**Kick-off: inspection quadcopter with a stabilised camera**

Our catalogue customers are technical colleges, solar-park crews and small inspection firms. They check racks, roofs and panels from ladders today. They want an electric quadcopter that carries a daylight and a thermal camera together, and sometimes another sensor. We plan 300 a year.

**Flight**
- Extra load under the body: 2 kg.
- Mass ready to fly, with battery and cameras but no extra load: 2.8 kg.
- Hover without extra load: 25 minutes on 80 % of the battery.
- Electrical power: 1,620 W at most.
- Width over the turning blades: 900 mm at most. Customers fly nose first along 1.5 m aisles and keep 300 mm free on each side.
- Height on the ground: 330 mm at most.

**Battery, already in our catalogue**
- 22.2 V, 10 Ah, 72 x 164 x 51 mm, 1.28 kg, with XT60 and JST XH plugs. It is changed by hand.

**Camera**
- It sees the horizon and straight down while the craft leans 25 degrees any way, with the picture held level.
- It pans 80 degrees to each side.

**Use**
- Landing at 1 m/s with full load must bend nothing permanently. The camera stays 25 mm clear of flat ground.
- Rain showers, sun, 0 to 40 °C.
- One touch stops every drive, without a hand in the plane of the blades, even if a processor hangs.
- Customers replace legs and blades on site with hex keys.

**Money and workshop**
- Parts and labour: under EUR 3,000 without the battery.
- Tooling: under EUR 25,000 for the whole product.
- We are a small precision workshop with assemblers at benches. We have no extraction for machining fibre laminates, so we can't cut them.

The designer's answer:

**What the brief means in newtons**

Full thrust is 18 N per rotor, 72 N in all. The landing loads the arms as springs. At 1 m/s and 5.2 kg, each leg takes v√(km/4) = √(11,800 N/m x 1.3 kg) = 124 N while the rotors still carry the weight.

**1. Four rotors in an X, to pass the aisle**

The hubs stand 310 mm from the centre, 438 mm apart, with 381 mm propellers. The width is 438 + 381 = 819 mm.
- A plus layout of the same size is 620 + 381 = 1,001 mm wide.
- Six such rotors in a regular ring with the same gaps need at least 1,140 mm.
- 17 inch propellers with the same 57 mm gap reach 921 mm.

All three break the 900 mm limit.

**2. Motors matched to that propeller**

At 18 N the ideal power is 18^1.5 / √(2 x 1.225 x 0.114 m²) = 145 W. With a propeller efficiency of 0.6 that is 240 W, or 0.33 N m at 7,000 rpm. The bought 380 rpm/V motor is rated at 0.35 N m and peaks at 0.41. It drives directly, without a reducer.

Four motors at 16.25 A could draw 65 A, or 1,638 W from a full pack. The flight board therefore holds bursts to 60 A, the XT60's rating. It must go 1.2 A lower, to 1,482 W, as the electronics share the battery's plug.

**3. Battery on top, load below, camera ahead**

The pack lies on the deck under a 20 mm strap and slides out forwards. Under the belly it would take the load's place. The load gets four M3 nuts on 20 x 54 mm in the lower plate.

The camera hangs under the nose. Under the centre, a load would block its view. The price is an overhang, and front legs that cross the picture near 70 degrees of pan.

**4. Arms that are light without fibre laminate**

Each arm is a 14 x 10 mm box section of 7075-T6 with 1.2 mm walls. A solid bar would weigh 103 g against 38 g. The tube keeps 64 % of its stiffness (742 against 1,167 mm⁴).

At full thrust the stress beside the plates is 18 x 238 / 148 = 29 MPa. The landing gives 124 x 238 / 148 = 199 MPa on four legs, and √2 x 199 = 281 MPa if two take it all. That would bend 6061-T6, which yields at 240; 7075-T6 yields above 450. At the outer bolt hole the bare tube sees 124 x 247 / 117 = 262 MPa, or 371 on two legs. A milled block bonded into the root keeps the bolts from crushing the tube. A milled seat bonded into the tip takes motor and leg.

**5. A nose stiffened for a camera**

Two 2 mm plates clamp the arms. Prongs of the lower plate, a tongue of the upper plate and tabs of the nose plate are bolted over 10 mm spacers into one girder. I estimate its first mode above 160 Hz. The rotors reach 7,000 / 60 = 117 Hz. Their two blades also excite it at 2 x 77 = 154 Hz in hover and up to 233 Hz, so its response must be worked out.

The gimbal, about 0.43 kg, hangs on six silicone balls. Their ratings rise toward the rear, which centres them on its weight and loads each to about half. They should bounce near 43 Hz, below the 77 Hz of the rotors in hover. Two posts with washers catch the gimbal after 2.5 mm.

**6. One gimbal joint, used three times**

Geared servos have backlash, which shows in a zoomed picture. Yaw, roll and pitch each use the same direct-drive cartridge, so the shop makes 900 of one kind instead of 300 of three. This serves the cost aim.

- Torque: yaw is worst, because its links sit about 5 mm off the axis. At 30 degrees of lean that is 0.33 kg x 9.81 x 0.005 x 0.5 = 0.008 N m, against 0.04 rated. Brass weights balance pitch and roll.
- Bearings: in a landing without load, the roll joint carries about 29 N some 50 mm out. Its bearings stand 8 mm apart and take about 180 N each, against a static rating near 270.
- Leads: they twist inside the 5.5 mm bores, so there are no slip rings. A stop in each joint protects them.

**7. Moulds only where the numbers pay**

- Legs (1,200 a year) and blades (2,400, in two hands) are moulded in PA6-GF30.
- The four ASA covers are printed. Four more moulds would take the tooling money for 300 sets a year.
- Belly box, ball shells and gimbal lid are printed in resin.
- Plates are laser-cut. Gimbal links are milled from 6061-T6. Joint housings and rotors are turned, then milled.

**8. Legs and mast set the height**

The legs are 161 mm long and put the ball 44.5 mm above the ground. In the hard landing the arms give 124 / 11.8 = 11 mm and the dampers 2.5 mm, which leaves 31 mm. The mast covers the satellite aerial behind the pack, with the aerial's tip 12 mm above it, and ends at 295 mm.

**9. A stop outside the flight software**

The button sits in the belly box's right end, 69 mm below the lowest blade edge. It sets a latch that blocks the throttle lines and the gimbal's drivers, whatever the flight board's processor does. The speed controller's own processors must still obey: a latched cut of its gate drivers isn't in the model yet. Pulling the XT60 isolates the craft.

**10. Rain and heat**

A foam gasket seals the covers' seam, and a rubber seal grips the battery socket above the power board. Our own boards need varnish, with their plugs masked; the model doesn't show it yet. The 5 W video radio sits on the upper plate, which is open to the air below.

**Wiring**
- Power board to speed controller: 12 AWG leads through a second XT60.
- Each motor: three wires in a sleeve on its arm, with an MR30 plug at the root.
- Gimbal: three leads pass a rubber gland, with slack for the dampers.

**Bought parts**
- Rotor motors, gimbal motor sets, bearings, dampers and speed controller.
- Cameras, radios, satellite receiver and range finder.
- Posts, sleeves, screws, plugs and the warning label.

**Order of assembly**
1. Bond blocks and seats into the arms. Bolt the arms between the plates.
2. Fit motors, then legs, speed controller, flight board and nose plate.
3. Build the three joints, then the ball. Lay its leads through yoke and yaw arm before their covers go on.
4. Button the dampers into the gimbal, then into the nose plate, and fit the catch washers.
5. Fit belly box, power board and radios. Plug in their leads and the gimbal's while the boards lie open.
6. Fit the nose cover and plug in its lamp. Plug in the satellite receiver in the main cover, then close that cover with its mast.
7. Fit propellers, strap and pack.

**Service**
- A leg comes off with four screws, and a whole propeller with two.
- The leg must come off before the motor's screws can be reached.

**Check against the brief**

| Target | Verdict |
|---|---|
| 2 kg load | Missed as a flying load: 72 / 51 N is a thrust margin of only 1.4. A margin of 1.8 allows 0.9 kg. The frame is sized for 2 kg. Rotors of 1.8 x 51 / 4 = 23 N must be worked out, which may break the 1,620 W; until then the label gives 0.9 kg as the limit, and the flight board must be set to land if the hover current shows more, which is to be tested |
| 2.8 kg | Missed: about 3.2 kg by adding up the parts; the pack alone is 1.28 kg. A fifth of the rest would have to go: does the buyer accept 3.2 kg? |
| 25 min hover | To be tested: about 15 A is expected, so 8 Ah / 15 A = 32 min |
| 1,620 W | To be tested: the flight board must hold the rotors to 1,482 W, and the electronics add about 30 W. Without that limit the rotors alone could draw 1,638 W |
| 900 mm wide, 330 mm high | Met: 819 and 295 mm |
| Catalogue battery | Met: 72 x 164 x 51 mm fits under the strap, with an XT60 socket; the JST XH stays free |
| Horizon to straight down at 25 degrees of lean, level | Joints met: pitch 30 up to 120 down, roll 40 each way. With the nose down, blades turn less than 20 degrees beside the view's axis: the lenses' field must be checked |
| Pan 80 degrees | Open: the joint turns 90, but the front legs cross the view near 70. They must move, or the buyer be asked |
| Landing at 1 m/s | To be tested: 199 MPa in the arm if all four legs touch together, and 281 MPa if two take it all (371 at the bolt hole, whose notch effect must be worked out), against a yield above 450 for 7075-T6. Ordinary hollow extrusion can't make it, so a maker who draws this small box section must still be found. The bonds need proof too |
| 25 mm ground clearance | To be tested: 31 mm by calculation if all four legs touch together. If two take it all, their arms give √2 x 124 / 11.8 = 15 mm and leave 44.5 - 15 - 2.5 = 27 mm, which a drop on two legs must prove |
| Rain, sun, 0 to 40 °C | To be tested: the radio may run 38 K above still air, so 78 °C at 40 °C, to be compared with its maker's limit |
| One-touch stop | Position met: 69 mm below the blades. Stop not shown if the speed controller hangs: add the drivers' cut, then test |
| Legs and blades on site | Legs met. Blades to be tested: they come off with a hex key, but are paired by weight and each propeller is balanced in the workshop. Spares are therefore whole balanced propellers with their two hub screws in place. These have a dry locking patch, as liquid threadlocker would have to cure on site; a run must prove that it holds |
| EUR 3,000 and EUR 25,000 | Not costed: the common joint and printed covers serve them, but parts, labour and moulds must be priced |

A danger and a trade-off remain. The loss of one rotor brings the craft down. The flight board must be set to land it on the other three, which is to be tested: two opposite rotors give 36 N against 31 N unloaded. With 0.9 kg the craft weighs 40 N and would still fall, so a label beside the battery socket and the manual tell the crew to keep people from under and beside its path, loaded or not. That is no cure: two 23 N rotors would hold the 40 N, so they are needed here too. The joint encoders repeat seven times a turn, so the gimbal runs to its stops at every power-up.

**It can still fall**

The model below has neither the 23 N rotors, the cut of the speed controller's drivers nor a lighter build yet. The one-touch stop, the load limit, the landing on three rotors, the locking patch of the hub screws and the arms with their bonds must be proved before its release.

design.py (build123d, millimetres) builds the pieces and their assembly, and ends with product, the parts list, where each made piece names the folder of its shop programs. Its other words: bodies: what moves as one, the first standing still; joins: how the copies of a body hold; joints: a tree, each at 0 in the pose drawn; holds_by: the pair that keeps a setting, or hand, or load; cables: drawn only; order: each copy with the way it comes from, and how far; show: about six seconds of the product at work; carries: the load of its use; yearly: how many are made in a year; spec: the ratings, loads, sizes and flows of such a product; drives: what moves each axis; tools: tool points with their payload; balances: it walks, flies, swims or balances. Part 1 of 4:

FILE: design.py
"""Inspection quadcopter with a three-axis ball camera. The nose points to -y, the craft's left is +x."""

import functools
import math

from build123d import *


# ---- Screw holes
M2_FREE, M3_FREE = 2.4, 3.4
M2_SINK = 4.6  # mouth of the countersink for ISO 10642 M2
PRESS_NUT_HOLE, STUD_HOLE = 4.2, 3  # self-clinching nut and flush-head stud, M3
LEAD_IN = 0.3  # chamfer of seats, pilots and pivots
M3_INSERT, M2_INSERT, INSERT_LENGTH, GLUE_GAP = 4, 3, 4, 0.05
WALL, THIN_WALL = 1.8, 1.2  # printed covers; the mast and the belly box
SLEEVE_D, SLEEVE_BORE = 4.5, 3.2  # a metal sleeve in each clamped hole of the ASA takes the screw's preload
BOSS_D = SLEEVE_D + 2 * WALL

MOTOR_R = 310
ARM_ANGLES = (-45, 45, 135, 225)  # front left, rear left, rear right, front right
ARM_Z, ARM_T, ARM_W, ARM_ROOT_R = 161, 10, 14, 14
ARM_WALL, ARM_EDGE, ARM_INSIDE_R, ARM_END_R = 1.2, 0.5, 0.4, 276
ARM_PAD_D, ARM_BLEND = 48, 12
BOND_LINE = 0.15
CORE_W, CORE_T = ARM_W - 2 * (ARM_WALL + BOND_LINE), ARM_T - 2 * (ARM_WALL + BOND_LINE)  # what is bonded into the tube
TONGUE_L, TONGUE_SLOT, TONGUE_RELIEF_D, SEAT_DECK, SEAT_RIM, SEAT_BOSS_D, ROOT_BOSS_D, ROOT_WEB = 20, (16, 7.5), 4, 2, 1.2, 6.5, 7.5, 2.5
PLATE_T = 2
ARM_TOP = ARM_Z + ARM_T
LOWER_Z, FLOOR_Z = ARM_Z - PLATE_T, ARM_TOP + PLATE_T
NOSE_FLOOR_Z = FLOOR_Z + PLATE_T
STACK_PITCH = 30.5  # standard board stack, M3
STACK_R, POST_R, OUTER_R = STACK_PITCH / math.sqrt(2), 48, 63  # the three bolts of an arm
LOBE_W, WAIST = 18, 33
# Two prongs of the lower plate, the upper plate's tongue and two tabs of the nose plate are bolted into one girder: the nose's first mode lies above 160 Hz, the rotors reach 117
STRUT_X, STRUT_Y, PRONG_W, TAB_W, TAB_END_Y = 23, (-77, -92), 10, 13, -72
STRUTS = [(s * STRUT_X, y) for y in STRUT_Y for s in (1, -1)]
LOWER_WINDOW_D, PAYLOAD_HOLES = 30, (20, 54)  # cooling air; four M3 for a load's bracket, ahead of and behind the belly box
MOTOR_PCD, MOTOR_RELIEF_D = 25, 15  # standard motor base: four M3 on 25
HEAD_BORE_D = 6
LEG_PCD, LEG_FLANGE_D, LEG_FLANGE_T, LEG_TOP_D, LEG_FOOT_D, LEG_WALL = 33, 44, 3, 25, 10, 1.3
TIE_R = ((86, 168, 252), (86, 168, 252), (86, 168, 252), (86, 168, 271))
WIRE_D, WIRE_SLEEVE, WIRE_SLEEVE_R = 2.2, (7.6, 4.4, 2), (84, 262)
MOTOR_PLUG, MOTOR_PLUG_PITCH, MOTOR_PLUG_R = (11.9, 5.2), 3.5, (59, 70, 77)  # MR30: its section; where it begins, parts and ends
UPPER_PLATE = [(28, -128, 4), (28, -98, 3.5), (42, -98, 3), (WAIST, -45, 0), (WAIST, 63, 3.5), (46, 63, 4), (46, 129, 4), (17, 138, 4)]
UPPER_WINDOWS = [(-7, -77, 16, 14), (0, 48, 44, 26), (0, 0, 22, 22), (32, 88, 18, 26), (-32, 88, 18, 26), (0, 95, 20, 12), (0, -124, 28, 22)]  # x, y, width, length; the last clears the gimbal's lid
NOSE_PLATE = [(43, -181, 3), (54, -170, 3), (54, -99, 6)]
NOSE_WINDOWS = [(0, -153, 26, 24), (0, -117, 22, 14)]
GIMBAL_PLATE_Z, GIMBAL_PLATE_T, GIMBAL_WINDOW, WINDOW_CORNER = 163.5, 1.5, (44, 40), 4
LID_T, LID_LAP, LID_LIP, LID_PLAY, HOOD, HOOD_H = 0.8, 2, 0.8, 0.2, (22, 26), 6  # closes the window over the gimbal board; the hood takes its upright plugs and their leads
# Each row's y, Shore A and rating in grams. The rows get harder toward the rear, so that they centre on the gimbal's weight at y = -132: each ball carries half its rating, and the plate hangs level
DAMPER_ROWS = {"Front damper": (-165, 30, 100), "Damper": (-138, 40, 150), "Rear damper": (-111, 50, 200)}
DAMPER_PITCH, DAMPER_D, DAMPER_NECK_D, DAMPER_LIP_D, DAMPER_LIP_T = 96, 10, 7, 10, 2
DAMPERS = [(s * DAMPER_PITCH / 2, y) for y, *_ in DAMPER_ROWS.values() for s in (1, -1)]
DAMPER_BORE, DAMPER_HOLLOW = 5, 8  # the gimbal bounces on the hollow balls at about 43 Hz, under the rotors' 77 Hz in hover
DAMPER_GAP = FLOOR_Z - GIMBAL_PLATE_Z - GIMBAL_PLATE_T
CATCHES = [(37, -174), (-37, -106)]
CATCH_D, CATCH_L, CATCH_HOLE, CATCH_WASHER = 5, 12, 9, (12, 0.8)  # posts pass freely through the gimbal plate; their washers catch it 2.5 lower, before a damper pulls out

# ---- Covers
DECK_Z, DECK_T, SEAM_Y, SEAM_GAP = 214, 2, -99, 0.7
SEAM_RIB, GASKET_T, GASKET_LEG, SOCKET_SEAL, SOCKET_SEAL_T, SOCKET_SEAL_GRIP = 2, 1, 2, (11.8, 20), 1, 0.2  # seals against rain over the power board
POST_L, POST_D = 35, 6
LONG_SLEEVE, SHORT_SLEEVE = DECK_Z - FLOOR_Z - POST_L, DECK_Z - NOSE_FLOOR_Z - POST_L  # over the posts on the upper plate, and on the nose plate
CORNER_POSTS = [(POST_R * math.cos(math.radians(a)), POST_R * math.sin(math.radians(a))) for a in ARM_ANGLES]
STRUT_POSTS, TAIL_POSTS = STRUTS[:2], [(s * 17, 96) for s in (1, -1)]
NOSE_POSTS = [(s * x, y) for x, y in ((10, -172), (18, -136)) for s in (1, -1)]
BODY_W, BULGE_R, SKIRT_L, SKIRT_Z = 72, 8.5, 38, 159
MAIN_COVER = [(42, SEAM_Y + SEAM_GAP, 0), (33, -46, 0), (BODY_W / 2, -30, 0), (BODY_W / 2, 30, 0), (33, 46, 0), (24, 100, 60), (17, 138, 4)]
NOSE_COVER = [(16, -179, 2.5), (25, -152, 40), (25, -131, 1), (42, -131, 5), (42, SEAM_Y, 0)]
WIRE_NOTCH_R, WIRE_NOTCH_H = 12.5, 4.2
STRAP_Y, STRAP_W, STRAP_T, STRAP_SPAN = 4, 20, 1.5, 56
STRAP_SLOT, STRAP_TUNNEL_H, STRAP_RAMP = (3, STRAP_W + 2), 3.5, 2.5
BUCKLE_L, BUCKLE_T, BUCKLE_DROP = 17, 2.5, 9
LAMP_Y, PANEL_D = -158, 12  # the lamp on the nose, and the thread of lamp and button
PLUG_AT, PLUG_SIZE, PLUG_PITCH, PLUG_BEVEL, PLUG_H, SOCKET_H = (34, -114), (8.2, 15.8), 7.2, 2.6, 10, 16.4  # XT60; its bevelled end, minus, points aft
SUPPLY_PLUG_AT = (9, -35)  # a second XT60 in the speed controller's lead
WARNING_AT, WARNING, WARNING_T = (-8, -115), (60, 24), 0.2  # the label beside the battery socket
MAST_Y, MAST_H, MAST_D, MAST_FOOT_D, MAST_SHOULDER, MAST_FLANGE_T = 132, 81, 33, 42, (38, 51), 4
MAST_FLARE, SPOT_FACE_D = (1, 7), 7.1  # the foot blends into its flange: how far out, how high
MAST_EARS = [(sx * 22, sy * 11) for sx in (1, -1) for sy in (1, -1)]
EAR_R = 4
GNSS_SCREWS = [(s * 11, -4) for s in (1, -1)]
GNSS_CABLE = (0, -12)
BAY_Y, BAY_W, BAY_L, BAY_H = 96, 92, 64, 13
BAY_SCREWS = [(s * x, y) for x, y in ((41, 27), (26, -27)) for s in (1, -1)]
AERIALS = [(s * 38, -23) for s in (1, -1)]
RADIO_Y, RADIO_PITCH, RECEIVER_Y, RECEIVER_PITCH = 113, 56, 80, 30
BATTERY, BATTERY_Y, BATTERY_EDGE, PAD_T = (72, 164, 51), 4, 4, 3
PAD, PAD_RAIL = (54, 140), 8
CELL = (64, 146, 7.8)
SLEEVE_MOUTH, BALANCE_LEAD, BALANCE_Z = (44, 38, 15), (17, 8, 2), 5.5  # the lead: width, length in the pack, thickness
BATTERY_Z = DECK_Z + PAD_T
BELLY_Z, BELLY_W, BELLY_H, BELLY_END, BELLY_BEAM, BELLY_POD = 113, 124, 24, (13, 42), 16, (76, 24)
BELLY_WINDOW_AT, BELLY_WINDOW = (5, 10), (17, 12)
BELLY_SCREW_Z, BELLY_LEAD_X = 152.5, 48
BUTTON_Z, BUTTON_LEAD_X, BUTTON_LEAD_HOLE = 124, -21, 7  # the safety button, in the box's right end: a hand reaches it under the arms, 70 below the blades
BELLY_PITCH, BELLY_ROOF, RANGER_PITCH = 56, 2, 20
BRACKET_T, BRACKET_W, BRACKET_BEND_R, BRACKET_TAIL, BRACKET_DROP = 1, 10, 1, 4.5, 11.5
BRACKET_REACH = BELLY_POD[0] / 2 - THIN_WALL - BELLY_PITCH / 2

# ---- Boards
FLIGHT_BOARD, FLIGHT_T, GROMMET_HOLE = (48, 64), 1.6, 4.3
ESC_Z, ESC_SIZE = FLOOR_Z + 4.5, 44
GROMMET_Z, GROMMET_H = ESC_Z + 9.6, 6
FLIGHT_Z = GROMMET_Z + (GROMMET_H - FLIGHT_T) / 2
FLIGHT_PLUGS = {"power": (-17, -1), "gimbal": (-6.8, -1), "range": (2.8, -1), "button": (11.8, -1), "lamp": (19.5, -1), "radio": (-12, 1), "GNSS": (0, 1), "receiver": (12, 1)}  # x, front or rear edge
POWER_Y, POWER_POST_L, POWER_T = -106, 20, 1.6
POWER_Z = NOSE_FLOOR_Z + POWER_POST_L
PLUG_Z = POWER_Z + POWER_T + SOCKET_H
POWER_BOARD = [(39.5, -21.5, 2), (39.5, 8, 2), (36, 24, 2)]
POWER_POSTS = [(s * x, y) for x, y in ((22, -17), (12, 2)) for s in (1, -1)]
POWER_PLUGS = {"gimbal": -15.2, "radio": -4.1}  # x along the rear edge, between the cover posts
POWER_UPRIGHT = (-27.2, 18)  # the flight board's lead is plugged in from above
POWER_PADS = {"plus": (19, 16), "minus": (31, 16)}
SOCKET_PINS = [(PLUG_AT[0], PLUG_AT[1] - POWER_Y + s * PLUG_PITCH / 2) for s in (-1, 1)]  # plus, minus
GIMBAL_BOARD, GIMBAL_BOARD_T, GIMBAL_BOARD_HOLE, GIMBAL_PLUG_Y = (56, 36), 1.2, 5, 7
ENCODER_D, ENCODER_BORE, ENCODER_T = 30.4, 16.4, 0.8

# ---- Rotors
MOTOR_D, MOTOR_H, MOTOR_SHAFT_D, PROP_PITCH = 46.6, 24, 4, 12  # standard propeller seat: 4 mm pilot, two M3 12 apart
PROP_ANGLES = (42, 137, 44, 142)
PIVOT_R, PIVOT_D, HUB_W, HUB_FLOOR, HUB_H, HUB_BLOCK, HUB_GRIP, HUB_PLATE_T = 18, 6, 14, 2.7, 10.4, 21, 5, 2.5
ROOT_D, ROOT_T, ROOT_BORE, ROOT_PARTING = 13, 7.1, 6.2, -1.8
# Blades are weighed and paired within 0.02 g, and each propeller is balanced on a mandrel by sanding its heavier tip
BLADE_TAIL, BLADE_NOSE_Z = 0.5, 0.45  # the trailing edge, as thin as the mould fills it; the round nose's tip above the flat underside
# The section from nose to tail: share of the chord, rise of the back to its crown, drop of the belly to the underside
AEROFOIL = [(0.012, 0.22, 0.52), (0.045, 0.44, 0.84), (0.12, 0.72, 0.98), (0.3, 1, 1), (0.55, 0.9, 1), (0.8, 0.56, 1), (0.93, 0.28, 1)]
# Blade of a 15 x 5.5 propeller: span from the pivot, y of the leading and trailing edge, z under each, thickness
BLADE = [(3, 5, -5, -2.2, -2.2, 4.4), (9, 5.5, -5.5, -1.6, -2.2, 4.1), (16, 8, -10, 1, -3.6, 3.5), (24, 11, -17, 3.2, -6.3, 3.1), (32, 12.5, -21, 3.9, -7.9, 2.9),
         (45, 12.5, -20.5, 3.8, -6.9, 2.7), (65, 11.8, -18.5, 3.2, -4.9, 2.5), (90, 10.5, -16, 2.5, -3.3, 2.2), (120, 9, -13, 1.7, -2.2, 1.9), (150, 7.3, -10, 1, -1.5, 1.6),
         (166, 6.2, -8, 0.6, -1.2, 1.4), (172.5, 5, -4, 0.5, -0.7, 1.3)]
WAVE_D, WAVE_BORE, WAVE_T, WAVE_FREE = 12, 6.4, 0.15, 0.9  # squeezed to 0.6 between the blade's root and the hub plate
FOLD = 106  # the blade's neck meets the hub's block

# ---- Gimbal joint, the same for yaw, roll and pitch; z runs from the housing's back to the output
JOINT_D, JOINT_L, JOINT_BORE, JOINT_BACK = 33, 15.8, 31, 3.2
JOINT_PILOT_D, JOINT_PILOT_H, JOINT_PCD, JOINT_WIRE_R, JOINT_WIRE_D = 18, 1, 26.4, 12.5, 3
BEARING_D, BEARING_BORE, BEARING_W, BEARING_FLANGE_D, BEARING_FLANGE_T = 12, 8, 3.5, 13.6, 0.8  # MF128
BEARING_SEAT_D, IDLER_SEAT_D, SHAFT_D, SPACER_D, SPACER_BORE = 12.02, 11.99, 7.99, 9.6, 8.1
# The rear bearing stops on its flange. The front one slides in its seat: a wave spring between the outer rings preloads the pair with 15 N, and retaining compound then locks it there
BEARING_FLOAT, PRELOAD_SPRING = 0.5, (11.8, 10.4)  # under the front flange: 0.16 is left with the narrowest rings, the shortest spacer and the longest tube
RECESS_D, RECESS_Z, TUBE_D, TUBE_Z, STATOR_SEAT_D, STATOR_Z = 15.5, 1.6, 13.96, 11, 16, 6.2
STATOR_D, STATOR_T, MAGNET_Z = 25, 5, 5.6
ROTOR_D, ROTOR_Z, ROTOR_FACE, ROTOR_SEAT_D, ROTOR_SEAT_Z, ROTOR_SHOULDER_D, ROTOR_BORE = 30, 12.6, 16.3, 28.55, 14.6, 9.2, 5.5
ROTOR_HOLES = [(6, 6), (6, -6), (-6, 6), (-8.5, -6)]  # one screw stands out of the square, so that the lug goes on its link one way only
SPIGOT_D, SPIGOT_H, SPIGOT_PLAY = 9, 1, 0.06
LUG_R, LUG_W, LUG_Z, LUG_BLEND = 16.3, 4, 15, 0.8  # the rotor's lug runs in a notch of the housing's skirt, and meets its ends at -103 and +133 degrees: the ball can look 30 past straight down
NOTCH_Z, NOTCH_ENDS, NOTCH_CUTTER_D = 14.5, (130, 100), 6
BUSH_L = 5  # silicone sleeve round the motor's lead
NUT_AF, NUT_H, NUT_PITCH, NUT_NOSE, NUT_NOSE_D = 10, 2.5, 0.5, 0.3, 9.6
NUT_Z = RECESS_Z - BEARING_FLANGE_T - NUT_H
SHOULDER_Z, SPACER_Z = TUBE_Z + BEARING_FLOAT + BEARING_FLANGE_T, RECESS_Z - BEARING_FLANGE_T + BEARING_W
SPACER_L = SHOULDER_Z - BEARING_W - SPACER_Z

# ---- Gimbal links
YAW_Y, BALL_Y, BALL_Z, ROLL_Y = -135, -148.5, 82, -84
BASE_Z, BASE, BASE_CORNER, BASE_WALL, BASE_SEAT, BASE_GRIP, BASE_BOSS_D, BASE_LEDGE_Z = 149.5, (60, 53), 7, 1.5, 3.5, 3, 36, 10
BASE_H = GIMBAL_PLATE_Z - BASE_Z
BASE_NOTCH, BASE_SCREWS, BOARD_SCREWS, BASE_LEDGE = 14, (50, 44), (51, 17), (23.3, 24)
BASE_DRAINS, DRAIN_D = [(10, -21.5), (-10, 21.5)], 2.4
GLAND_H, GLAND_PITCH, GLAND_HOLE, GLAND_HOLE_Z = 4.5, 3, 1.6, 1.8  # rubber in the notch, which the gimbal plate squeezes by 0.5 round the three leads
YAW_Z = BASE_Z + BASE_SEAT
CRANK_Z = YAW_Z - ROTOR_FACE  # top face of the yaw arm
CRANK_W, CRANK_TOP_T, CRANK_REAR_T, CRANK_BEND, CRANK_KNEE, CRANK_HEEL = 18, 4.5, 4.5, 21, -35.5, -36
CRANK_FRONT = ((14.5, -CRANK_TOP_T), (39, -37.8))
CRANK_REACH, CRANK_DROP = ROLL_Y - YAW_Y, CRANK_Z - BALL_Z
CRANK_BACK = CRANK_REACH + CRANK_REAR_T
CRANK_SLOPE = math.degrees(math.atan2(CRANK_BACK - CRANK_BEND, -CRANK_KNEE))
CUTTER_R = 3.2  # inside corners of the milled links
CHANNEL_W, CHANNEL_DEPTH, CHANNEL_CUTTER_D = 5, 2.6, 16  # harness channel
ARM_COVER_T, ARM_COVER_W, ARM_COVER_BEND_R, ARM_COVER_STRIP = 0.8, 15, 1, 47.5
ARM_COVER_PITCH, ARM_COVER_HOLE, ARM_COVER_DRILL = 10, 44, 5.4  # two screws, up the slope from the bend
ARM_COVER_SETBACK = ARM_COVER_BEND_R * math.tan(math.radians(CRANK_SLOPE / 2))
ARM_COVER_FLAT = CRANK_DROP + CRANK_KNEE - ARM_COVER_SETBACK
BALL_D, BALL_SIDE, BALL_WALL, BALL_FACE, BALL_CHIN_Z, BALL_CHIN_ANGLE, FACE_WALL, FACE_BLEND = 75, 29, 1.8, 29.5, -10, 19, 2.4, 4
DAY_Z, DAY_RECESS, DAY_OPENING, THERMAL_Z, THERMAL_D, THERMAL_SEAT = 9.5, (23, 20), (17, 15), -19, 19, 22.5
EAR_X, EAR_T, YOKE_H, EAR_FRONT, YOKE_INSIDE = 29.8, 3, 18, -9.5, 39.6
YOKE_BACK = ROLL_Y - ROTOR_FACE - BALL_Y
YOKE_OUTER, YOKE_INNER = ((EAR_X + EAR_T, 27.5), (JOINT_D / 2, YOKE_BACK)), ((EAR_X, 25.4), (11.5, YOKE_INSIDE))
# Path of the disc cutter's centre: the channel is 3 deep in the slope and 2.2 in the ear. It runs out at the ear's tip, where the leads come in with the ball
YOKE_CHANNEL = ((-4, 36.2), (-7.7, 36.2), (-24, 23.6), (-24, EAR_FRONT))
YOKE_BEND_R, YOKE_COVER_T, YOKE_COVER_Y, YOKE_COVER_STRIP, YOKE_COVER_LOW = 5.5, 0.3, 7, 15, 5.5  # the cover keeps the leads off the ball; it slides in from above once they lie
YOKE_TAB, YOKE_TAB_R, YOKE_TAB_PITCH, YOKE_TAB_HOLE_OUT, YOKE_TAB_DRILL, YOKE_BEVEL = (10, 5.4), 0.5, 5, 3, 5.4, 0.6  # the cover's tab lies on the yoke, under two M2: its length and reach
YOKE_SLOPE = math.degrees(math.atan2(YOKE_INNER[0][0] - YOKE_INNER[1][0], YOKE_INNER[1][1] - YOKE_INNER[0][1]))
YOKE_COVER_FLAT = YOKE_INNER[0][1] - YOKE_BEND_R * math.tan(math.radians(YOKE_SLOPE / 2)) - YOKE_COVER_Y
HARNESS_BUSH_L, YOKE_BUSH_Y = 7, 42.2  # sleeves in the mouths where the harness twists
CAP_D, CAP_SCREW_X, CAP_SCREW_BORE, CAP_NOTCH_R = 44.4, 35.3, 4.4, 17
WEIGHT_D, WEIGHT_L, WEIGHT_AT, WEIGHT_FLOOR = 10, 14, (-14.5, 17), 23  # balances the ball about the pitch axis; trimmed by its length
GAP_PAD, GAP_PAD_Z = (18, 7, 3.3), (3, -12.5)  # lead the video board's heat into the carrier, and on through the pitch joint to the yoke
PITCH_X = EAR_X - ROTOR_FACE
CARRIER_WALL, CARRIER_Y, CARRIER_T, CARRIER_SIDE, IDLER_X, IDLER_T, IDLER_H = 3, 12.5, 2.5, (-16, 25), -26, 2.7, 15
SHELL_SCREWS, SHELL_POST_D, SHELL_GRIP = [(0, 25), (14, -21), (-14, -21)], 6, 3
CAMERA_W, CAMERA_PITCH, CAMERA_SLOT = 16, 10, (-6.5, -5, 24, 5.5)
PIN_L, PIN_D, PIN_END, PIN_BORE, PIN_SLOT_W = 10.3, 7.97, 0.8, ROTOR_BORE, 4
PIN_FLANGE_D, PIN_FLANGE_T, PIN_SCREW_R, PILOT_D, PILOT_HEAD_D = 19, 1.4, 6.5, SPIGOT_D - 0.03, 11
CAP_POCKETS = ((38, 1.5), (32, EAR_T), (26, EAR_T + PIN_FLANGE_T))  # diameter, depth: they leave the brass cap just heavy enough to balance the pitch motor about the roll axis

LOW = (Align.CENTER, Align.CENTER, Align.MIN)
HIGH = (Align.CENTER, Align.CENTER, Align.MAX)
ABOUT_Z = Plane.XZ
FRONT = Plane((0, 0, 0), (1, 0, 0), (0, -1, 0))  # x across, y up, looking out of the nose


def outline(corners, mirrored=False):
    """A face through corners (x, y) or (x, y, radius); mirrored: they are the half at +x."""
    corners = [(*c, 0)[:3] for c in corners]
    if mirrored:
        corners += [(-x, y, r) for x, y, r in reversed(corners)]
    if sum(a[0] * b[1] - b[0] * a[1] for a, b in zip(corners, corners[1:] + corners[:1])) < 0:
        corners.reverse()
    with BuildSketch() as sketch:
        Polygon(*[c[:2] for c in corners], align=None)
        for x, y, r in corners:
            if r:
                fillet(sketch.vertices().sort_by_distance((x, y, 0))[0], r)
    return sketch.sketch


def blended(sketch, radius):
    """The sketch with its inside corners rounded."""
    with BuildSketch() as result:
        add(sketch)
        offset(amount=radius)
        offset(amount=-radius)
    return result.sketch


def eased(sketch, radius):
    """The sketch with its outside corners rounded."""
    with BuildSketch() as result:
        add(sketch)
        offset(amount=-radius)
        offset(amount=radius)
    return result.sketch


def spigot():
    """Centres a link in its rotor's recess."""
    radius = (SPIGOT_D - SPIGOT_PLAY) / 2
    return turned([(0, 0), (radius, 0), (radius, SPIGOT_H - LEAD_IN), (radius - LEAD_IN, SPIGOT_H), (0, SPIGOT_H)])


def track(points, width):
    """What a round cutter of that width covers along a chain of points."""
    with BuildSketch() as sketch:
        for a, b in zip(points, points[1:]):
            SlotCenterPoint(((a[0] + b[0]) / 2, (a[1] + b[1]) / 2), b, width)
    return sketch.sketch


def turned(profile):
    """A solid about z from corners (radius, z)."""
    with BuildPart() as part:
        revolve(ABOUT_Z * outline(profile), Axis.Z)
    return part.part


def diagonals(radius):
    return [(radius * math.cos(math.radians(a)), radius * math.sin(math.radians(a))) for a in ARM_ANGLES]


def grid(width, length):
    return [(sx * width / 2, sy * length / 2) for sx in (1, -1) for sy in (1, -1)]


def shifted(points, y):
    return [(a, b + y) for a, b in points]


def pair(pitch, y=0):
    return [(pitch / 2, y), (-pitch / 2, y)]


# ---------------------------------------------------------------- Frame

def make_arm():
    with BuildPart() as arm:
        with BuildSketch(Plane.YZ.offset(ARM_ROOT_R)):
            with Locations((0, ARM_T / 2)):
                RectangleRounded(ARM_W, ARM_T, ARM_EDGE)
                RectangleRounded(ARM_W - 2 * ARM_WALL, ARM_T - 2 * ARM_WALL, ARM_INSIDE_R, mode=Mode.SUBTRACT)
        extrude(amount=ARM_END_R - ARM_ROOT_R)
        with Locations((STACK_R, 0), (POST_R, 0), (OUTER_R, 0)):
            Hole(M3_FREE / 2)
    return arm.part


def make_root_block():
    """Stands in the arm's root, so that the bolts don't crush the tube."""
    with BuildPart() as block:
        with BuildSketch() as plan:
            add(track([(STACK_R, 0), (OUTER_R, 0)], ROOT_WEB))
            with Locations((STACK_R, 0), (POST_R, 0)):
                Circle(ROOT_BOSS_D / 2)
            with Locations((OUTER_R, 0)):
                Circle(CORE_W / 2)
            add(blended(plan.sketch_local, 2.6), mode=Mode.REPLACE)
        extrude(amount=CORE_T)
        with Locations((STACK_R, 0), (POST_R, 0), (OUTER_R, 0)):
            Hole(M3_FREE / 2)
    return block.part


SEAT_NECK = MOTOR_R - ARM_END_R
MOTOR_HOLES = [(x * MOTOR_PCD / 2, y * MOTOR_PCD / 2) for x, y in ((1, 0), (0, 1), (-1, 0), (0, -1))]
TONGUE_RELIEFS = [(-SEAT_NECK - 1.7, s * (CORE_W / 2 + 0.4)) for s in (1, -1)]  # clear the cutter's radius from the tube's end


def seat_pad():
    with BuildSketch() as plan:
        Circle(ARM_PAD_D / 2)
        Rectangle(SEAT_NECK, ARM_W, align=(Align.MAX, Align.CENTER))
        add(blended(plan.sketch_local, ARM_BLEND), mode=Mode.REPLACE)
    return plan.sketch


def seat_tongue():
    tip, half = -SEAT_NECK - TONGUE_L, CORE_W / 2
    return outline([(-SEAT_NECK, half), (tip + 1, half), (tip, half - 1), (tip, 1 - half), (tip + 1, -half), (-SEAT_NECK, -half)])


def seat_pocket():
    with BuildSketch() as plan:
        Circle(ARM_PAD_D / 2 - SEAT_RIM)
        with Locations((-SEAT_NECK + 2, 0)):
            Rectangle(SEAT_NECK / 2, ARM_W - 4, align=(Align.MIN, Align.CENTER))
        for boss, rim in zip(diagonals(LEG_PCD / 2), diagonals(ARM_PAD_D / 2)):
            add(track([boss, rim], SEAT_BOSS_D), mode=Mode.SUBTRACT)
    return eased(plan.sketch, 2.6)


def make_motor_seat():
    with BuildPart() as seat:
        extrude(seat_pad(), ARM_T)
        extrude(Pos(0, 0, (ARM_T - CORE_T) / 2) * seat_tongue(), CORE_T)
        extrude(seat_pocket(), ARM_T - SEAT_DECK, mode=Mode.SUBTRACT)
        with BuildSketch():
            with Locations((-SEAT_NECK - TONGUE_L + TONGUE_SLOT[0] / 2 + 2, 0)):
                SlotOverall(*TONGUE_SLOT)
        extrude(amount=ARM_T, mode=Mode.SUBTRACT)
        Hole(MOTOR_RELIEF_D / 2)
        with Locations(*TONGUE_RELIEFS):
            Hole(TONGUE_RELIEF_D / 2)
        with Locations(*MOTOR_HOLES):
            Hole(M3_FREE / 2)
        with Locations(*diagonals(LEG_PCD / 2)):
            Hole(1.5)  # M3 for the leg
    return seat.part


def lobes():
    with BuildSketch() as cross:
        for angle in ARM_ANGLES[:2]:
            SlotCenterToCenter(2 * OUTER_R, LOBE_W, rotation=angle)
    return cross.sketch


def make_lower_plate():
    with BuildPart() as plate:
        with BuildSketch() as plan:
            Rectangle(2 * WAIST, 2 * WAIST)
            add(lobes())
            for x, y in STRUTS[2:]:
                add(track([(x, -STRUT_X), (x, y)], PRONG_W))
            add(blended(plan.sketch_local, 4), mode=Mode.REPLACE)
            Circle(LOWER_WINDOW_D / 2, mode=Mode.SUBTRACT)
        extrude(amount=PLATE_T)
        with Locations(*diagonals(STACK_R), *diagonals(POST_R), *diagonals(OUTER_R), *STRUTS):
            Hole(M3_FREE / 2)
        with Locations(*pair(BELLY_PITCH), *grid(*PAYLOAD_HOLES)):
            Hole(PRESS_NUT_HOLE / 2)
    return plate.part


def make_upper_plate():
    """Its tongue carries the nose; its tail, open to the air below, is the video radio's heat sink."""
    with BuildPart() as plate:
        with BuildSketch() as plan:
            add(outline(UPPER_PLATE, True))
            add(lobes())
            add(blended(plan.sketch_local, 3.2), mode=Mode.REPLACE)
            for x, y, width, length in UPPER_WINDOWS:
                with Locations((x, y)):
                    RectangleRounded(width, length, 4, mode=Mode.SUBTRACT)
        extrude(amount=PLATE_T)
        with Locations(*CORNER_POSTS, *STRUTS, *TAIL_POSTS, *shifted(POWER_POSTS, POWER_Y), *shifted(BAY_SCREWS, BAY_Y), *pair(RADIO_PITCH, RADIO_Y), *pair(RECEIVER_PITCH, RECEIVER_Y)):
            Hole(M3_FREE / 2)
        with Locations(*diagonals(STACK_R)):
            Hole(PRESS_NUT_HOLE / 2)
        with Locations(*diagonals(OUTER_R)):
            Hole(STUD_HOLE / 2)
    return plate.part


def make_nose_plate():
    rear, outer, inner = NOSE_PLATE[-1][1], STRUT_X + TAB_W / 2, STRUT_X - TAB_W / 2
    with BuildPart() as plate:
        with BuildSketch():
            add(outline([*NOSE_PLATE, (outer, rear, 3), (outer, TAB_END_Y, 4), (inner, TAB_END_Y, 4), (inner, rear, 3)], True))
            for x, y, width, length in NOSE_WINDOWS:
                with Locations((x, y)):
                    RectangleRounded(width, length, 4, mode=Mode.SUBTRACT)
        extrude(amount=PLATE_T)
        with Locations(*NOSE_POSTS, *shifted(POWER_POSTS, POWER_Y), *CATCHES, *STRUT_POSTS):
            Hole(M3_FREE / 2)
        with Locations(*STRUTS[2:]):
            Hole(PRESS_NUT_HOLE / 2)
        with Locations(*DAMPERS):
            Hole(DAMPER_NECK_D / 2)
    return plate.part


def make_gimbal_plate():
    with BuildPart() as plate:
        with BuildSketch():
            add(outline(NOSE_PLATE, True))
            with Locations((0, YAW_Y)):
                RectangleRounded(*GIMBAL_WINDOW, WINDOW_CORNER, mode=Mode.SUBTRACT)
        extrude(amount=GIMBAL_PLATE_T)
        with Locations(*shifted(grid(*BASE_SCREWS), YAW_Y)):
            Hole(M3_FREE / 2)
        with Locations(*DAMPERS):
            Hole(DAMPER_NECK_D / 2)
        with Locations(*CATCHES):
            Hole(CATCH_HOLE / 2)
    return plate.part


def window_rim(out):
    """The gimbal plate's window, so much larger all round."""
    with BuildSketch() as rim:
        RectangleRounded(GIMBAL_WINDOW[0] + 2 * out, GIMBAL_WINDOW[1] + 2 * out, WINDOW_CORNER + out)
    return rim.sketch


def make_gimbal_lid():
    """Bonded onto the gimbal plate; its lip enters the window."""
    with BuildPart() as lid:
        extrude(window_rim(LID_LAP), LID_T)
        extrude(window_rim(-LID_PLAY), -LID_LIP)
        extrude(window_rim(-LID_PLAY - LID_T), -LID_LIP, mode=Mode.SUBTRACT)
        with BuildSketch():
            RectangleRounded(*HOOD, 3)
        extrude(amount=HOOD_H)
        with BuildSketch():
            RectangleRounded(HOOD[0] - 2 * LID_T, HOOD[1] - 2 * LID_T, 3 - LID_T)
        extrude(amount=HOOD_H - LID_T, mode=Mode.SUBTRACT)
    return lid.part


def make_lead_gland():
    """Stands in the notch of the gimbal's base; its own y runs up."""
    with BuildPart() as gland:
        with BuildSketch():
            Rectangle(BASE_NOTCH, GLAND_H, align=(Align.CENTER, Align.MIN))
            with Locations((0, GLAND_HOLE_Z)):
                with GridLocations(GLAND_PITCH, 1, 3, 1):
                    Circle(GLAND_HOLE / 2, mode=Mode.SUBTRACT)
        extrude(amount=BASE_WALL)
    return gland.part


def make_leg():
    top, foot, neck = LEG_TOP_D / 2, LEG_FOOT_D / 2, ARM_Z - LEG_FLANGE_T
    with BuildPart() as leg:
        with BuildSketch(ABOUT_Z):
            add(outline([(0, 0), (foot, 0, 1), (top, neck, 1), (LEG_FLANGE_D / 2 - 0.1, neck, 0.8), (LEG_FLANGE_D / 2, ARM_Z), (top - LEG_WALL + 0.1, ARM_Z), (foot - LEG_WALL + 0.1, 2, 1), (0, 2)]))
        revolve(axis=Axis.Z)
        with Locations((0, 0, ARM_Z)):
            with PolarLocations(LEG_PCD / 2, 4, 45):
                Hole(M3_FREE / 2, LEG_FLANGE_T + 1)
    return leg.part


# ---------------------------------------------------------------- Covers

@functools.cache
def main_plan():
    with BuildSketch() as plan:
        add(outline(MAIN_COVER, True))
        with Locations(*CORNER_POSTS):
            Circle(BULGE_R)
        add(blended(plan.sketch_local, 4), mode=Mode.REPLACE)
    return plan.sketch


def mast_flange():
    with BuildSketch() as flange:
        Circle(MAST_FOOT_D / 2 + 1)
        for x, y in MAST_EARS[:2]:
            SlotCenterPoint((0, 0), (x, y), 2 * EAR_R)
        add(blended(flange.sketch_local, 3), mode=Mode.REPLACE)
    return flange.sketch


def make_main_cover():
    height = DECK_Z - FLOOR_Z
    under = height - DECK_T
    with BuildPart() as cover:
        extrude(main_plan(), height)
        with BuildSketch():
            add(main_plan())
            offset(amount=-WALL)
            with Locations((0, SEAM_Y)):
                Rectangle(2 * (MAIN_COVER[0][0] - WALL - 0.6), 8)
        extrude(amount=under, mode=Mode.SUBTRACT)
        with Locations(*pair(BODY_W - WALL)):  # skirts between the arms
            Box(WALL, SKIRT_L, FLOOR_Z - SKIRT_Z, align=HIGH)
        extrude(Pos(0, MAST_Y, under) * mast_flange(), DECK_T)
        for posts, depth in ((CORNER_POSTS + TAIL_POSTS, LONG_SLEEVE), (STRUT_POSTS, SHORT_SLEEVE)):
            with Locations(*[(x, y, height) for x, y in posts]):
                Cylinder(BOSS_D / 2, depth, align=HIGH)
                Hole(SLEEVE_D / 2, depth)
        with Locations(*[(x, MAST_Y + y, height) for x, y in MAST_EARS]):
            Cylinder(EAR_R - 0.1, INSERT_LENGTH + 1, align=HIGH)
            Hole(M3_INSERT / 2, INSERT_LENGTH + 1)
        with Locations(*[(x, MAST_Y + y, height) for x, y in GNSS_SCREWS]):
            Hole(SLEEVE_D / 2, DECK_T)
        with Locations((GNSS_CABLE[0], MAST_Y + GNSS_CABLE[1], height)):
            Hole(4, DECK_T)
        with Locations((0, SEAM_Y + SEAM_GAP, under)):  # bears on the seam's gasket
            Box(2 * MAIN_COVER[0][0] - WALL, WALL, SEAM_RIB, align=(Align.CENTER, Align.MIN, Align.MAX))
        with Locations(*[(x, y, under) for x, y in pair(STRAP_SPAN + STRAP_SLOT[0], STRAP_Y)]):
            Box(*STRAP_SLOT, DECK_T, align=LOW, mode=Mode.SUBTRACT)
        for wall, mode in ((WALL, Mode.ADD), (0, Mode.SUBTRACT)):  # a tunnel leads the strap from slot to slot
            end, floor, ramp = STRAP_SPAN / 2 + STRAP_SLOT[0] + wall, -STRAP_TUNNEL_H - wall, STRAP_RAMP + wall / 2
            extrude(Pos(0, STRAP_Y, under) * (FRONT * outline([(end, 0), (end, floor + ramp), (end - ramp, floor)], True)), STRAP_SLOT[1] / 2 + wall, both=True, mode=mode)
        with Locations(*CORNER_POSTS):  # the motor wires leave under the bulges
            Cylinder(WIRE_NOTCH_R, WIRE_NOTCH_H, align=LOW, mode=Mode.SUBTRACT)
        with Locations((0, BAY_Y)):  # the tail straddles the radio housing
            Box(BAY_W, BAY_L + 0.6, BAY_H + 0.3, align=LOW, mode=Mode.SUBTRACT)
        with Locations((0, MAIN_COVER[-1][1], 20)):  # air leaves at the tail
            with GridLocations(5, 1, 5, 1):
                Box(2.4, 3 * WALL, 22, mode=Mode.SUBTRACT)
    return cover.part


def make_nose_cover():
    height = DECK_Z - NOSE_FLOOR_Z
    under = height - DECK_T
    with BuildPart() as cover:
        extrude(outline(NOSE_COVER, True), height)
        with BuildSketch():
            add(outline(NOSE_COVER, True))
            offset(amount=-WALL)
            with Locations((0, SEAM_Y)):
                Rectangle(2 * (NOSE_COVER[-1][0] - WALL), 8)
        extrude(amount=under, mode=Mode.SUBTRACT)
        with Locations(*[(x, y, height) for x, y in NOSE_POSTS]):
            Cylinder(BOSS_D / 2, SHORT_SLEEVE, align=HIGH)
            Hole(SLEEVE_D / 2, SHORT_SLEEVE)
        with Locations((0, SEAM_Y, under)):  # bears on the seam's gasket
            Box(2 * NOSE_COVER[-1][0] - WALL, WALL, SEAM_RIB, align=(Align.CENTER, Align.MAX, Align.MAX))
        with Locations((0, LAMP_Y, height)):
            Hole(PANEL_D / 2 + 0.2)
        with Locations((*PLUG_AT, height)):
            Box(PLUG_SIZE[0] + 0.8, PLUG_SIZE[1] + 0.8, DECK_T, align=HIGH, mode=Mode.SUBTRACT)
    return cover.part


def make_seam_gasket():
    """Foam, squeezed between the two covers; y runs down from the deck."""
    width, height = 2 * NOSE_COVER[-1][0], DECK_Z - NOSE_FLOOR_Z
    with BuildPart() as gasket:
        with BuildSketch():
            Rectangle(width, height, align=(Align.CENTER, Align.MIN))
            with Locations((0, DECK_T + SEAM_RIB)):
                Rectangle(width - 2 * GASKET_LEG, height, align=(Align.CENTER, Align.MIN), mode=Mode.SUBTRACT)
        extrude(amount=GASKET_T)
    return gasket.part


def make_socket_seal():
    """Lies under the nose's deck and grips the battery socket."""
    with BuildPart() as seal:
        with BuildSketch():
            RectangleRounded(*SOCKET_SEAL, 2)
            add(xt60(SOCKET_SEAL_GRIP), mode=Mode.SUBTRACT)
        extrude(amount=SOCKET_SEAL_T)
    return seal.part


def make_warning_label():
    """States the load's limit, and that nobody may be under or beside the craft's path."""
    with BuildPart() as label:
        with BuildSketch():
            RectangleRounded(*WARNING, 3)
        extrude(amount=WARNING_T)
    return label.part


def make_radio_housing():
    with BuildPart() as housing:
        with BuildSketch():
            RectangleRounded(BAY_W, BAY_L, 4)
        extrude(amount=BAY_H)
        with BuildSketch():
            RectangleRounded(BAY_W - 2 * WALL, BAY_L - 2 * WALL, 4 - WALL)
        extrude(amount=BAY_H - WALL, mode=Mode.SUBTRACT)
        with Locations(*BAY_SCREWS):
            Cylinder(4, BAY_H - WALL, align=LOW)
            Cylinder(M3_INSERT / 2, INSERT_LENGTH + 2, align=LOW, mode=Mode.SUBTRACT)
        with Locations(*shifted(TAIL_POSTS, -BAY_Y)):
            Hole(POST_D / 2 + 0.5)
        with Locations(*AERIALS):
            Hole(3.25)  # SMA bulkhead
        with Locations((0, -BAY_L / 2)):  # cable way
            Box(36, 3 * WALL, BAY_H - WALL - 1, align=LOW, mode=Mode.SUBTRACT)
        with Locations((0, RADIO_Y - BAY_Y, BAY_H)):  # the radio's warm air rises into the tail
            with GridLocations(5, 1, 5, 1):
                Box(2.4, 20, WALL, align=HIGH, mode=Mode.SUBTRACT)
        with Locations((0, BAY_L / 2, 3)):
            with Locations(*pair(56)):
                with GridLocations(5, 1, 3, 1):
                    Box(2.4, 3 * WALL, 6.5, align=LOW, mode=Mode.SUBTRACT)
    return housing.part


def make_mast():
    foot, top, (low, high) = MAST_FOOT_D / 2, MAST_D / 2, MAST_SHOULDER
    with BuildPart() as mast:
        extrude(mast_flange(), MAST_FLANGE_T)
        add(turned([(0, 0), (foot + MAST_FLARE[0], 0), (foot + MAST_FLARE[0], MAST_FLANGE_T), (foot, MAST_FLANGE_T + MAST_FLARE[1], 20), (foot, low, 18), (top, high, 12), (top, MAST_H, 2), (0, MAST_H)]))
        add(turned([(0, 0), (foot - THIN_WALL, 0), (foot - THIN_WALL, low - 0.3, 16), (top - THIN_WALL, high - 0.3, 14), (top - THIN_WALL, MAST_H - 15), (3, MAST_H - WALL), (0, MAST_H - WALL)]), mode=Mode.SUBTRACT)
        with Locations(*[(x, y, MAST_FLANGE_T) for x, y in MAST_EARS]):
            Hole(SLEEVE_D / 2, MAST_FLANGE_T)
            Cylinder(SPOT_FACE_D / 2, 2 * MAST_FLARE[1], align=LOW, mode=Mode.SUBTRACT)
    return mast.part


def make_belly_box():
    top = LOWER_Z - BELLY_Z
    with BuildPart() as box:
        with BuildSketch() as plan:
            Rectangle(BELLY_W - 2, BELLY_BEAM)
            RectangleRounded(*BELLY_POD, 3)
            with Locations(*pair(BELLY_W - BELLY_END[0])):
                RectangleRounded(*BELLY_END, 2.4)
        extrude(amount=BELLY_H)
        with BuildSketch():
            add(plan.sketch)
            offset(amount=-THIN_WALL)
        extrude(amount=BELLY_H - BELLY_ROOF, mode=Mode.SUBTRACT)
        with BuildSketch(Plane.XY.offset(BELLY_H)):
            RectangleRounded(*BELLY_POD, 3)
            RectangleRounded(BELLY_POD[0] - 2 * THIN_WALL, BELLY_POD[1] - 2 * THIN_WALL, 3 - THIN_WALL, mode=Mode.SUBTRACT)
        extrude(amount=top - BELLY_H)
        with Locations(Plane.YZ.shift_origin((0, 0, BELLY_SCREW_Z - BELLY_Z))):
            Hole(M3_FREE / 2)
        with Locations(*pair(RANGER_PITCH)):
            Hole(M3_FREE / 2)
        with Locations((0, 0), (BELLY_LEAD_X, 0)):  # the range finder's leads
            Hole(4)
        with Locations((BUTTON_LEAD_X, 0)):
            Hole(BUTTON_LEAD_HOLE / 2)
        with Locations(Plane((-BELLY_W / 2, 0, BUTTON_Z - BELLY_Z), z_dir=(-1, 0, 0))):
            Hole(PANEL_D / 2 + 0.2, THIN_WALL)
        with Locations((-12, -BELLY_POD[1] / 2, BELLY_H + 2)):
            Box(14, 3 * THIN_WALL, 10, align=LOW, mode=Mode.SUBTRACT)
        with BuildSketch(FRONT.offset(BELLY_POD[1] / 2)):
            with Locations(BELLY_WINDOW_AT):
                RectangleRounded(*BELLY_WINDOW, 1.5)
        extrude(amount=-THIN_WALL, mode=Mode.SUBTRACT)
    return box.part


def make_belly_bracket():
    """An angle under the lower plate; its own z points down from the plate, its y outward."""
    inner = BRACKET_REACH - BRACKET_T
    with BuildPart() as bracket:
        extrude(Plane.YZ * outline([(-BRACKET_TAIL, 0), (BRACKET_REACH, 0, BRACKET_BEND_R + BRACKET_T), (BRACKET_REACH, BRACKET_DROP), (inner, BRACKET_DROP), (inner, BRACKET_T, BRACKET_BEND_R), (-BRACKET_TAIL, BRACKET_T)]), BRACKET_W / 2, both=True)
        Hole(M3_FREE / 2)
        with Locations(Plane.XZ.shift_origin((0, 0, LOWER_Z - BELLY_SCREW_Z))):
            Hole(PRESS_NUT_HOLE / 2)
    return bracket.part


def make_battery_pad():
    with BuildPart() as pad:
        with BuildSketch():
            RectangleRounded(*PAD, 6)
            RectangleRounded(PAD[0] - 2 * PAD_RAIL, PAD[1] - 2 * PAD_RAIL, 6, mode=Mode.SUBTRACT)
        extrude(amount=PAD_T)
    return pad.part


# ---------------------------------------------------------------- Propellers

def make_hub():
    with BuildPart() as hub:
        with BuildSketch():
            SlotCenterToCenter(2 * PIVOT_R, HUB_W)
        extrude(amount=HUB_FLOOR)
        Box(HUB_BLOCK, HUB_W, HUB_H, align=LOW)
        with Locations(*pair(2 * PIVOT_R)):
            add(turned([(0, 0), (PIVOT_D / 2, 0), (PIVOT_D / 2, HUB_H - LEAD_IN), (PIVOT_D / 2 - LEAD_IN, HUB_H), (0, HUB_H)]))
            Hole(1.5)  # M3
        Hole((MOTOR_SHAFT_D + 0.03) / 2)
        with Locations(*[(x, y, HUB_H) for x, y in pair(PROP_PITCH)]):
            CounterBoreHole(M3_FREE / 2, HEAD_BORE_D / 2, HUB_H - HUB_GRIP)
    return hub.part


def make_hub_plate():
    with BuildPart() as plate:
        with BuildSketch():
            SlotCenterToCenter(2 * PIVOT_R, HUB_W)
        extrude(amount=HUB_PLATE_T)
        with Locations(*pair(2 * PIVOT_R)):
            Hole(M3_FREE / 2)
        with Locations(*pair(PROP_PITCH)):
            Hole(2)  # a key reaches the hub screws
    return plate.part


def blade_rows(count=36):
    """The blade's rows at even steps, on curves that don't overshoot the given ones."""
    rates = [[(v - u) / (b[0] - a[0]) for u, v in zip(a, b)] for a, b in zip(BLADE, BLADE[1:])]
    slopes = [[1, 0, 0, 0, 0, 0], *([2 * p * q / (p + q) if p * q > 0 else 0 for p, q in zip(a, b)] for a, b in zip(rates, rates[1:])), rates[-1]]
    rows = []
    for i in range(count):
        x = BLADE[0][0] + (BLADE[-1][0] - BLADE[0][0]) * i / (count - 1)
        k = max(j for j in range(len(BLADE) - 1) if BLADE[j][0] <= x)
        h = BLADE[k + 1][0] - BLADE[k][0]
        t = (x - BLADE[k][0]) / h
        rows.append([(1 + 2 * t) * (1 - t) ** 2 * a + t * (1 - t) ** 2 * h * p + t * t * (3 - 2 * t) * b + t * t * (t - 1) * h * q for a, b, p, q in zip(BLADE[k], BLADE[k + 1], slopes[k], slopes[k + 1])])
    return rows

def aerofoil(x, lead, trail, lead_z, trail_z, thick):
    """A flat-bottomed section with a round nose and a thin tail: one curve, from the tail along the back, round the nose and along the belly."""
    at = lambda u, height: Vector(x, lead + (trail - lead) * u, lead_z + (trail_z - lead_z) * u + height)
    back = [at(u, BLADE_NOSE_Z + (thick - BLADE_NOSE_Z) * rise) for u, rise, _ in AEROFOIL] + [at(1, BLADE_TAIL)]
    belly = [at(u, BLADE_NOSE_Z * (1 - drop)) for u, _, drop in AEROFOIL] + [at(1, 0)]
    steps = [math.sqrt(u) for u, *_ in AEROFOIL] + [1]
    skin = Edge.make_spline([*back[::-1], at(0, BLADE_NOSE_Z), *belly], parameters=[*[1 - s for s in steps[::-1]], 1, *[1 + s for s in steps]])
    return Face(Wire([skin, Edge.make_line(belly[-1], back[-1])]))


@functools.cache
def make_blade_ccw():
    root, bore = ROOT_D / 2, ROOT_BORE / 2
    with BuildPart() as blade:
        loft([aerofoil(*row) for row in blade_rows()])
        add(turned([(0, -ROOT_T / 2), (root - 0.05, -ROOT_T / 2), (root, ROOT_PARTING), (root - 0.1, ROOT_T / 2), (0, ROOT_T / 2)]))
        Cylinder(bore, 2 * ROOT_T, mode=Mode.SUBTRACT)
    return blade.part


def make_blade_cw():
    with BuildPart() as blade:
        add(mirror(make_blade_ccw(), Plane.XZ, mode=Mode.PRIVATE))
    return blade.part


# ---------------------------------------------------------------- Gimbal joint

HOUSING_PROFILE = [(JOINT_PILOT_D / 2 - 0.33, -JOINT_PILOT_H), (JOINT_PILOT_D / 2 - 0.03, 0.3 - JOINT_PILOT_H), (JOINT_PILOT_D / 2 - 0.03, 0), (JOINT_D / 2 - 0.5, 0), (JOINT_D / 2, 0.5), (JOINT_D / 2, JOINT_L)]
HOUSING_BORE = [(RECESS_D / 2, -JOINT_PILOT_H), (RECESS_D / 2, RECESS_Z), (BEARING_SEAT_D / 2 + 0.3, RECESS_Z), (BEARING_SEAT_D / 2, RECESS_Z + 0.3), (BEARING_SEAT_D / 2, TUBE_Z - LEAD_IN)]
NOTCH_R, NOTCH_START, NOTCH_SWEEP = (JOINT_D + JOINT_BORE) / 4, 180 - NOTCH_ENDS[0], sum(NOTCH_ENDS)


def make_joint_housing():
    with BuildPart() as housing:
        with BuildSketch(ABOUT_Z):
            add(outline([*HOUSING_PROFILE, (JOINT_BORE / 2, JOINT_L), (JOINT_BORE / 2, JOINT_BACK), (STATOR_SEAT_D / 2, JOINT_BACK), (STATOR_SEAT_D / 2, STATOR_Z), (TUBE_D / 2, STATOR_Z),
                         (TUBE_D / 2, TUBE_Z - LEAD_IN), (TUBE_D / 2 - LEAD_IN, TUBE_Z), (BEARING_SEAT_D / 2 + LEAD_IN, TUBE_Z), *HOUSING_BORE[::-1]]))
        revolve(axis=Axis.Z)
        with PolarLocations(JOINT_PCD / 2, 4, 45):
            Hole(1)  # M2
        with Locations((JOINT_WIRE_R, 0)):
            Hole(JOINT_WIRE_D / 2)
        with BuildSketch(Plane.XY.offset(NOTCH_Z)):
            with BuildLine(mode=Mode.PRIVATE):
                sweep_path = CenterArc((0, 0), NOTCH_R, NOTCH_START, NOTCH_SWEEP)
            SlotArc(sweep_path, NOTCH_CUTTER_D)
        extrude(amount=JOINT_L - NOTCH_Z, mode=Mode.SUBTRACT)
    return housing.part


ROTOR_PROFILE = [(SHAFT_D / 2 - 0.35, NUT_Z), (SHAFT_D / 2, NUT_Z + 0.35), (SHAFT_D / 2, SHOULDER_Z), (ROTOR_SHOULDER_D / 2, SHOULDER_Z), (ROTOR_SHOULDER_D / 2, ROTOR_Z),
                 (ROTOR_SEAT_D / 2 - 0.3, ROTOR_Z), (ROTOR_SEAT_D / 2, ROTOR_Z + 0.3), (ROTOR_SEAT_D / 2, ROTOR_SEAT_Z), (ROTOR_D / 2, ROTOR_SEAT_Z), (ROTOR_D / 2, ROTOR_FACE)]
ROTOR_RECESS = [(SPIGOT_D / 2 + 0.3, ROTOR_FACE), (SPIGOT_D / 2, ROTOR_FACE - 0.3), (SPIGOT_D / 2, ROTOR_FACE - SPIGOT_H - 0.3), (ROTOR_BORE / 2, ROTOR_FACE - SPIGOT_H - 0.3)]


def rotor_flange():
    with BuildSketch() as flange:
        Circle(ROTOR_D / 2)
        Rectangle(JOINT_D, LUG_W, align=(Align.MAX, Align.CENTER))
        add(blended(flange.sketch_local, LUG_BLEND), mode=Mode.REPLACE)
        Circle(LUG_R, mode=Mode.INTERSECT)
    return flange.sketch


def make_joint_rotor():
    with BuildPart() as rotor:
        with BuildSketch(ABOUT_Z):
            add(outline([(ROTOR_BORE / 2, NUT_Z), *ROTOR_PROFILE, *ROTOR_RECESS]))
        revolve(axis=Axis.Z)
        with BuildSketch(Plane.XY.offset(LUG_Z)):
            add(rotor_flange())
            Circle(ROTOR_SEAT_D / 2, mode=Mode.SUBTRACT)
        extrude(amount=ROTOR_FACE - LUG_Z)
        with Locations(*ROTOR_HOLES):
            Hole(1)  # M2
    return rotor.part


def make_joint_nut():
    with BuildPart() as nut:
        with BuildSketch():
            RegularPolygon(NUT_AF / 2, 6, major_radius=False)
        extrude(amount=NUT_H - NUT_NOSE)
        Cylinder(NUT_NOSE_D / 2, NUT_H, align=LOW)  # bears on the inner ring alone
        Hole(BEARING_BORE / 2)  # M8 x 0.5
    return nut.part


def make_bearing_spacer():
    """Lies between the inner rings, so that the nut is drawn up solid."""
    with BuildPart() as spacer:
        Cylinder(SPACER_D / 2, SPACER_L, align=LOW)
        Hole(SPACER_BORE / 2)
    return spacer.part


def make_encoder_board():
    with BuildPart() as board:
        with BuildSketch():
            Circle(ENCODER_D / 2)
            Circle(ENCODER_BORE / 2, mode=Mode.SUBTRACT)
            with Locations((JOINT_WIRE_R, 0)):
                Circle(JOINT_WIRE_D / 2 - 0.2, mode=Mode.SUBTRACT)
        extrude(amount=ENCODER_T)
    return board.part


# ---------------------------------------------------------------- Gimbal links

def base_pocket(ledges):
    """The room in the gimbal's base: between the corner bosses, and lower down between the board's ledges."""
    inner_x, inner_y, boss_x, boss_y = BASE[0] / 2 - BASE_WALL, BASE[1] / 2 - BASE_WALL, BASE_SCREWS[0] / 2 - 3.5, BASE_SCREWS[1] / 2 - 3.5
    front = [(boss_x, -inner_y, 2.6), (boss_x, -boss_y, 3), (inner_x, -boss_y, 2.6)]
    if ledges:
        front += [(inner_x, -BASE_LEDGE[1] / 2, 2.6), (BASE_LEDGE[0], -BASE_LEDGE[1] / 2, 2)]
    return outline(front + [(x, -y, r) for x, y, r in reversed(front)], True)


def make_gimbal_base():
    width, length = BASE
    seat, seat_top = JOINT_D / 2 + 0.1, BASE_SEAT + BASE_GRIP
    with BuildPart() as base:
        with BuildSketch():
            RectangleRounded(width, length, BASE_CORNER)
        extrude(amount=BASE_H)
        extrude(Pos(0, 0, BASE_LEDGE_Z) * base_pocket(False), BASE_H, mode=Mode.SUBTRACT)
        extrude(Pos(0, 0, BASE_WALL) * base_pocket(True), BASE_H, mode=Mode.SUBTRACT)
        Cylinder(BASE_BOSS_D / 2, seat_top, align=LOW)
        Cylinder(seat, BASE_SEAT, align=LOW, mode=Mode.SUBTRACT)
        Cone(seat + LEAD_IN, seat, LEAD_IN, align=LOW, mode=Mode.SUBTRACT)
        with Locations(Pos(0, 0, BASE_SEAT) * Rot(180, 0, 0)):
            CounterSinkHole(JOINT_PILOT_D / 2, JOINT_PILOT_D / 2 + LEAD_IN, BASE_GRIP, 90)
        with PolarLocations(JOINT_PCD / 2, 4, 45):
            Hole(M2_FREE / 2)
        with Locations((0, -JOINT_WIRE_R)):
            Hole(JOINT_WIRE_D / 2)
        with Locations(*[(x, y, BASE_H) for x, y in grid(*BASE_SCREWS)]):
            Hole(1.5, 9.5)  # M3
        with Locations(*[(x, y, BASE_LEDGE_Z) for x, y in grid(*BOARD_SCREWS)]):
            Hole(1, 7.5)  # M2
        with Locations(*BASE_DRAINS):
            Hole(DRAIN_D / 2)
        with Locations((0, length / 2, BASE_LEDGE_Z)):  # the lead to the airframe
            Box(BASE_NOTCH, 4 * BASE_WALL, BASE_H, align=LOW, mode=Mode.SUBTRACT)
    return base.part


def disc_and_strap(reach, width):
    """A joint's disc with a strap that leaves it along +y."""
    with BuildSketch() as plan:
        Circle(JOINT_D / 2)
        Rectangle(width, reach, align=(Align.CENTER, Align.MIN))
        add(blended(plan.sketch_local, CUTTER_R), mode=Mode.REPLACE)
    return plan.sketch


def crank_channel():
    """The path (y, z) of the disc cutter's centre along the yaw arm's back."""
    out, slope = CHANNEL_CUTTER_D / 2 - CHANNEL_DEPTH, math.radians(CRANK_SLOPE)
    return [(0, out), (CRANK_BEND + out * math.tan((math.pi / 2 - slope) / 2), out), (CRANK_BACK + out, CRANK_KNEE + out * math.tan(slope / 2)), (CRANK_BACK + out, -CRANK_DROP)]


def crank_side():
    radius, (top, foot) = JOINT_D / 2, CRANK_FRONT
    return Plane.YZ * outline([(-radius, 0), (-radius, -CRANK_TOP_T), (*top, CUTTER_R), foot, (CRANK_REACH, CRANK_HEEL, CUTTER_R), (CRANK_REACH, -CRANK_DROP - radius),
                               (CRANK_BACK, -CRANK_DROP - radius), (CRANK_BACK, CRANK_KNEE, ARM_COVER_BEND_R + 0.5), (CRANK_BEND, 0)])


# The cover's place on the yaw arm, and its upper screws' seat in the cover's coordinates
ARM_COVER = Plane((0, CRANK_BACK, -CRANK_DROP), (-1, 0, 0), (0, 1, 0)).location
ARM_COVER_SEAT = Pos(0, ARM_COVER_FLAT + ARM_COVER_SETBACK) * Rot(-CRANK_SLOPE, 0, 0) * Pos(0, ARM_COVER_SETBACK + ARM_COVER_HOLE)
ARM_COVER_HOLES = [ARM_COVER * ARM_COVER_SEAT * Pos(x, y) for x, y in pair(ARM_COVER_PITCH)]


# Where each rotor's screws lie on its link: (x, y) on the yaw arm, (x, z) on the yoke's back, (y, z) on its ear
YAW_HOLES, ROLL_HOLES, PITCH_HOLES = [(-v, -u) for u, v in ROTOR_HOLES], [(-v, u) for u, v in ROTOR_HOLES], [(-u, -v) for u, v in ROTOR_HOLES]
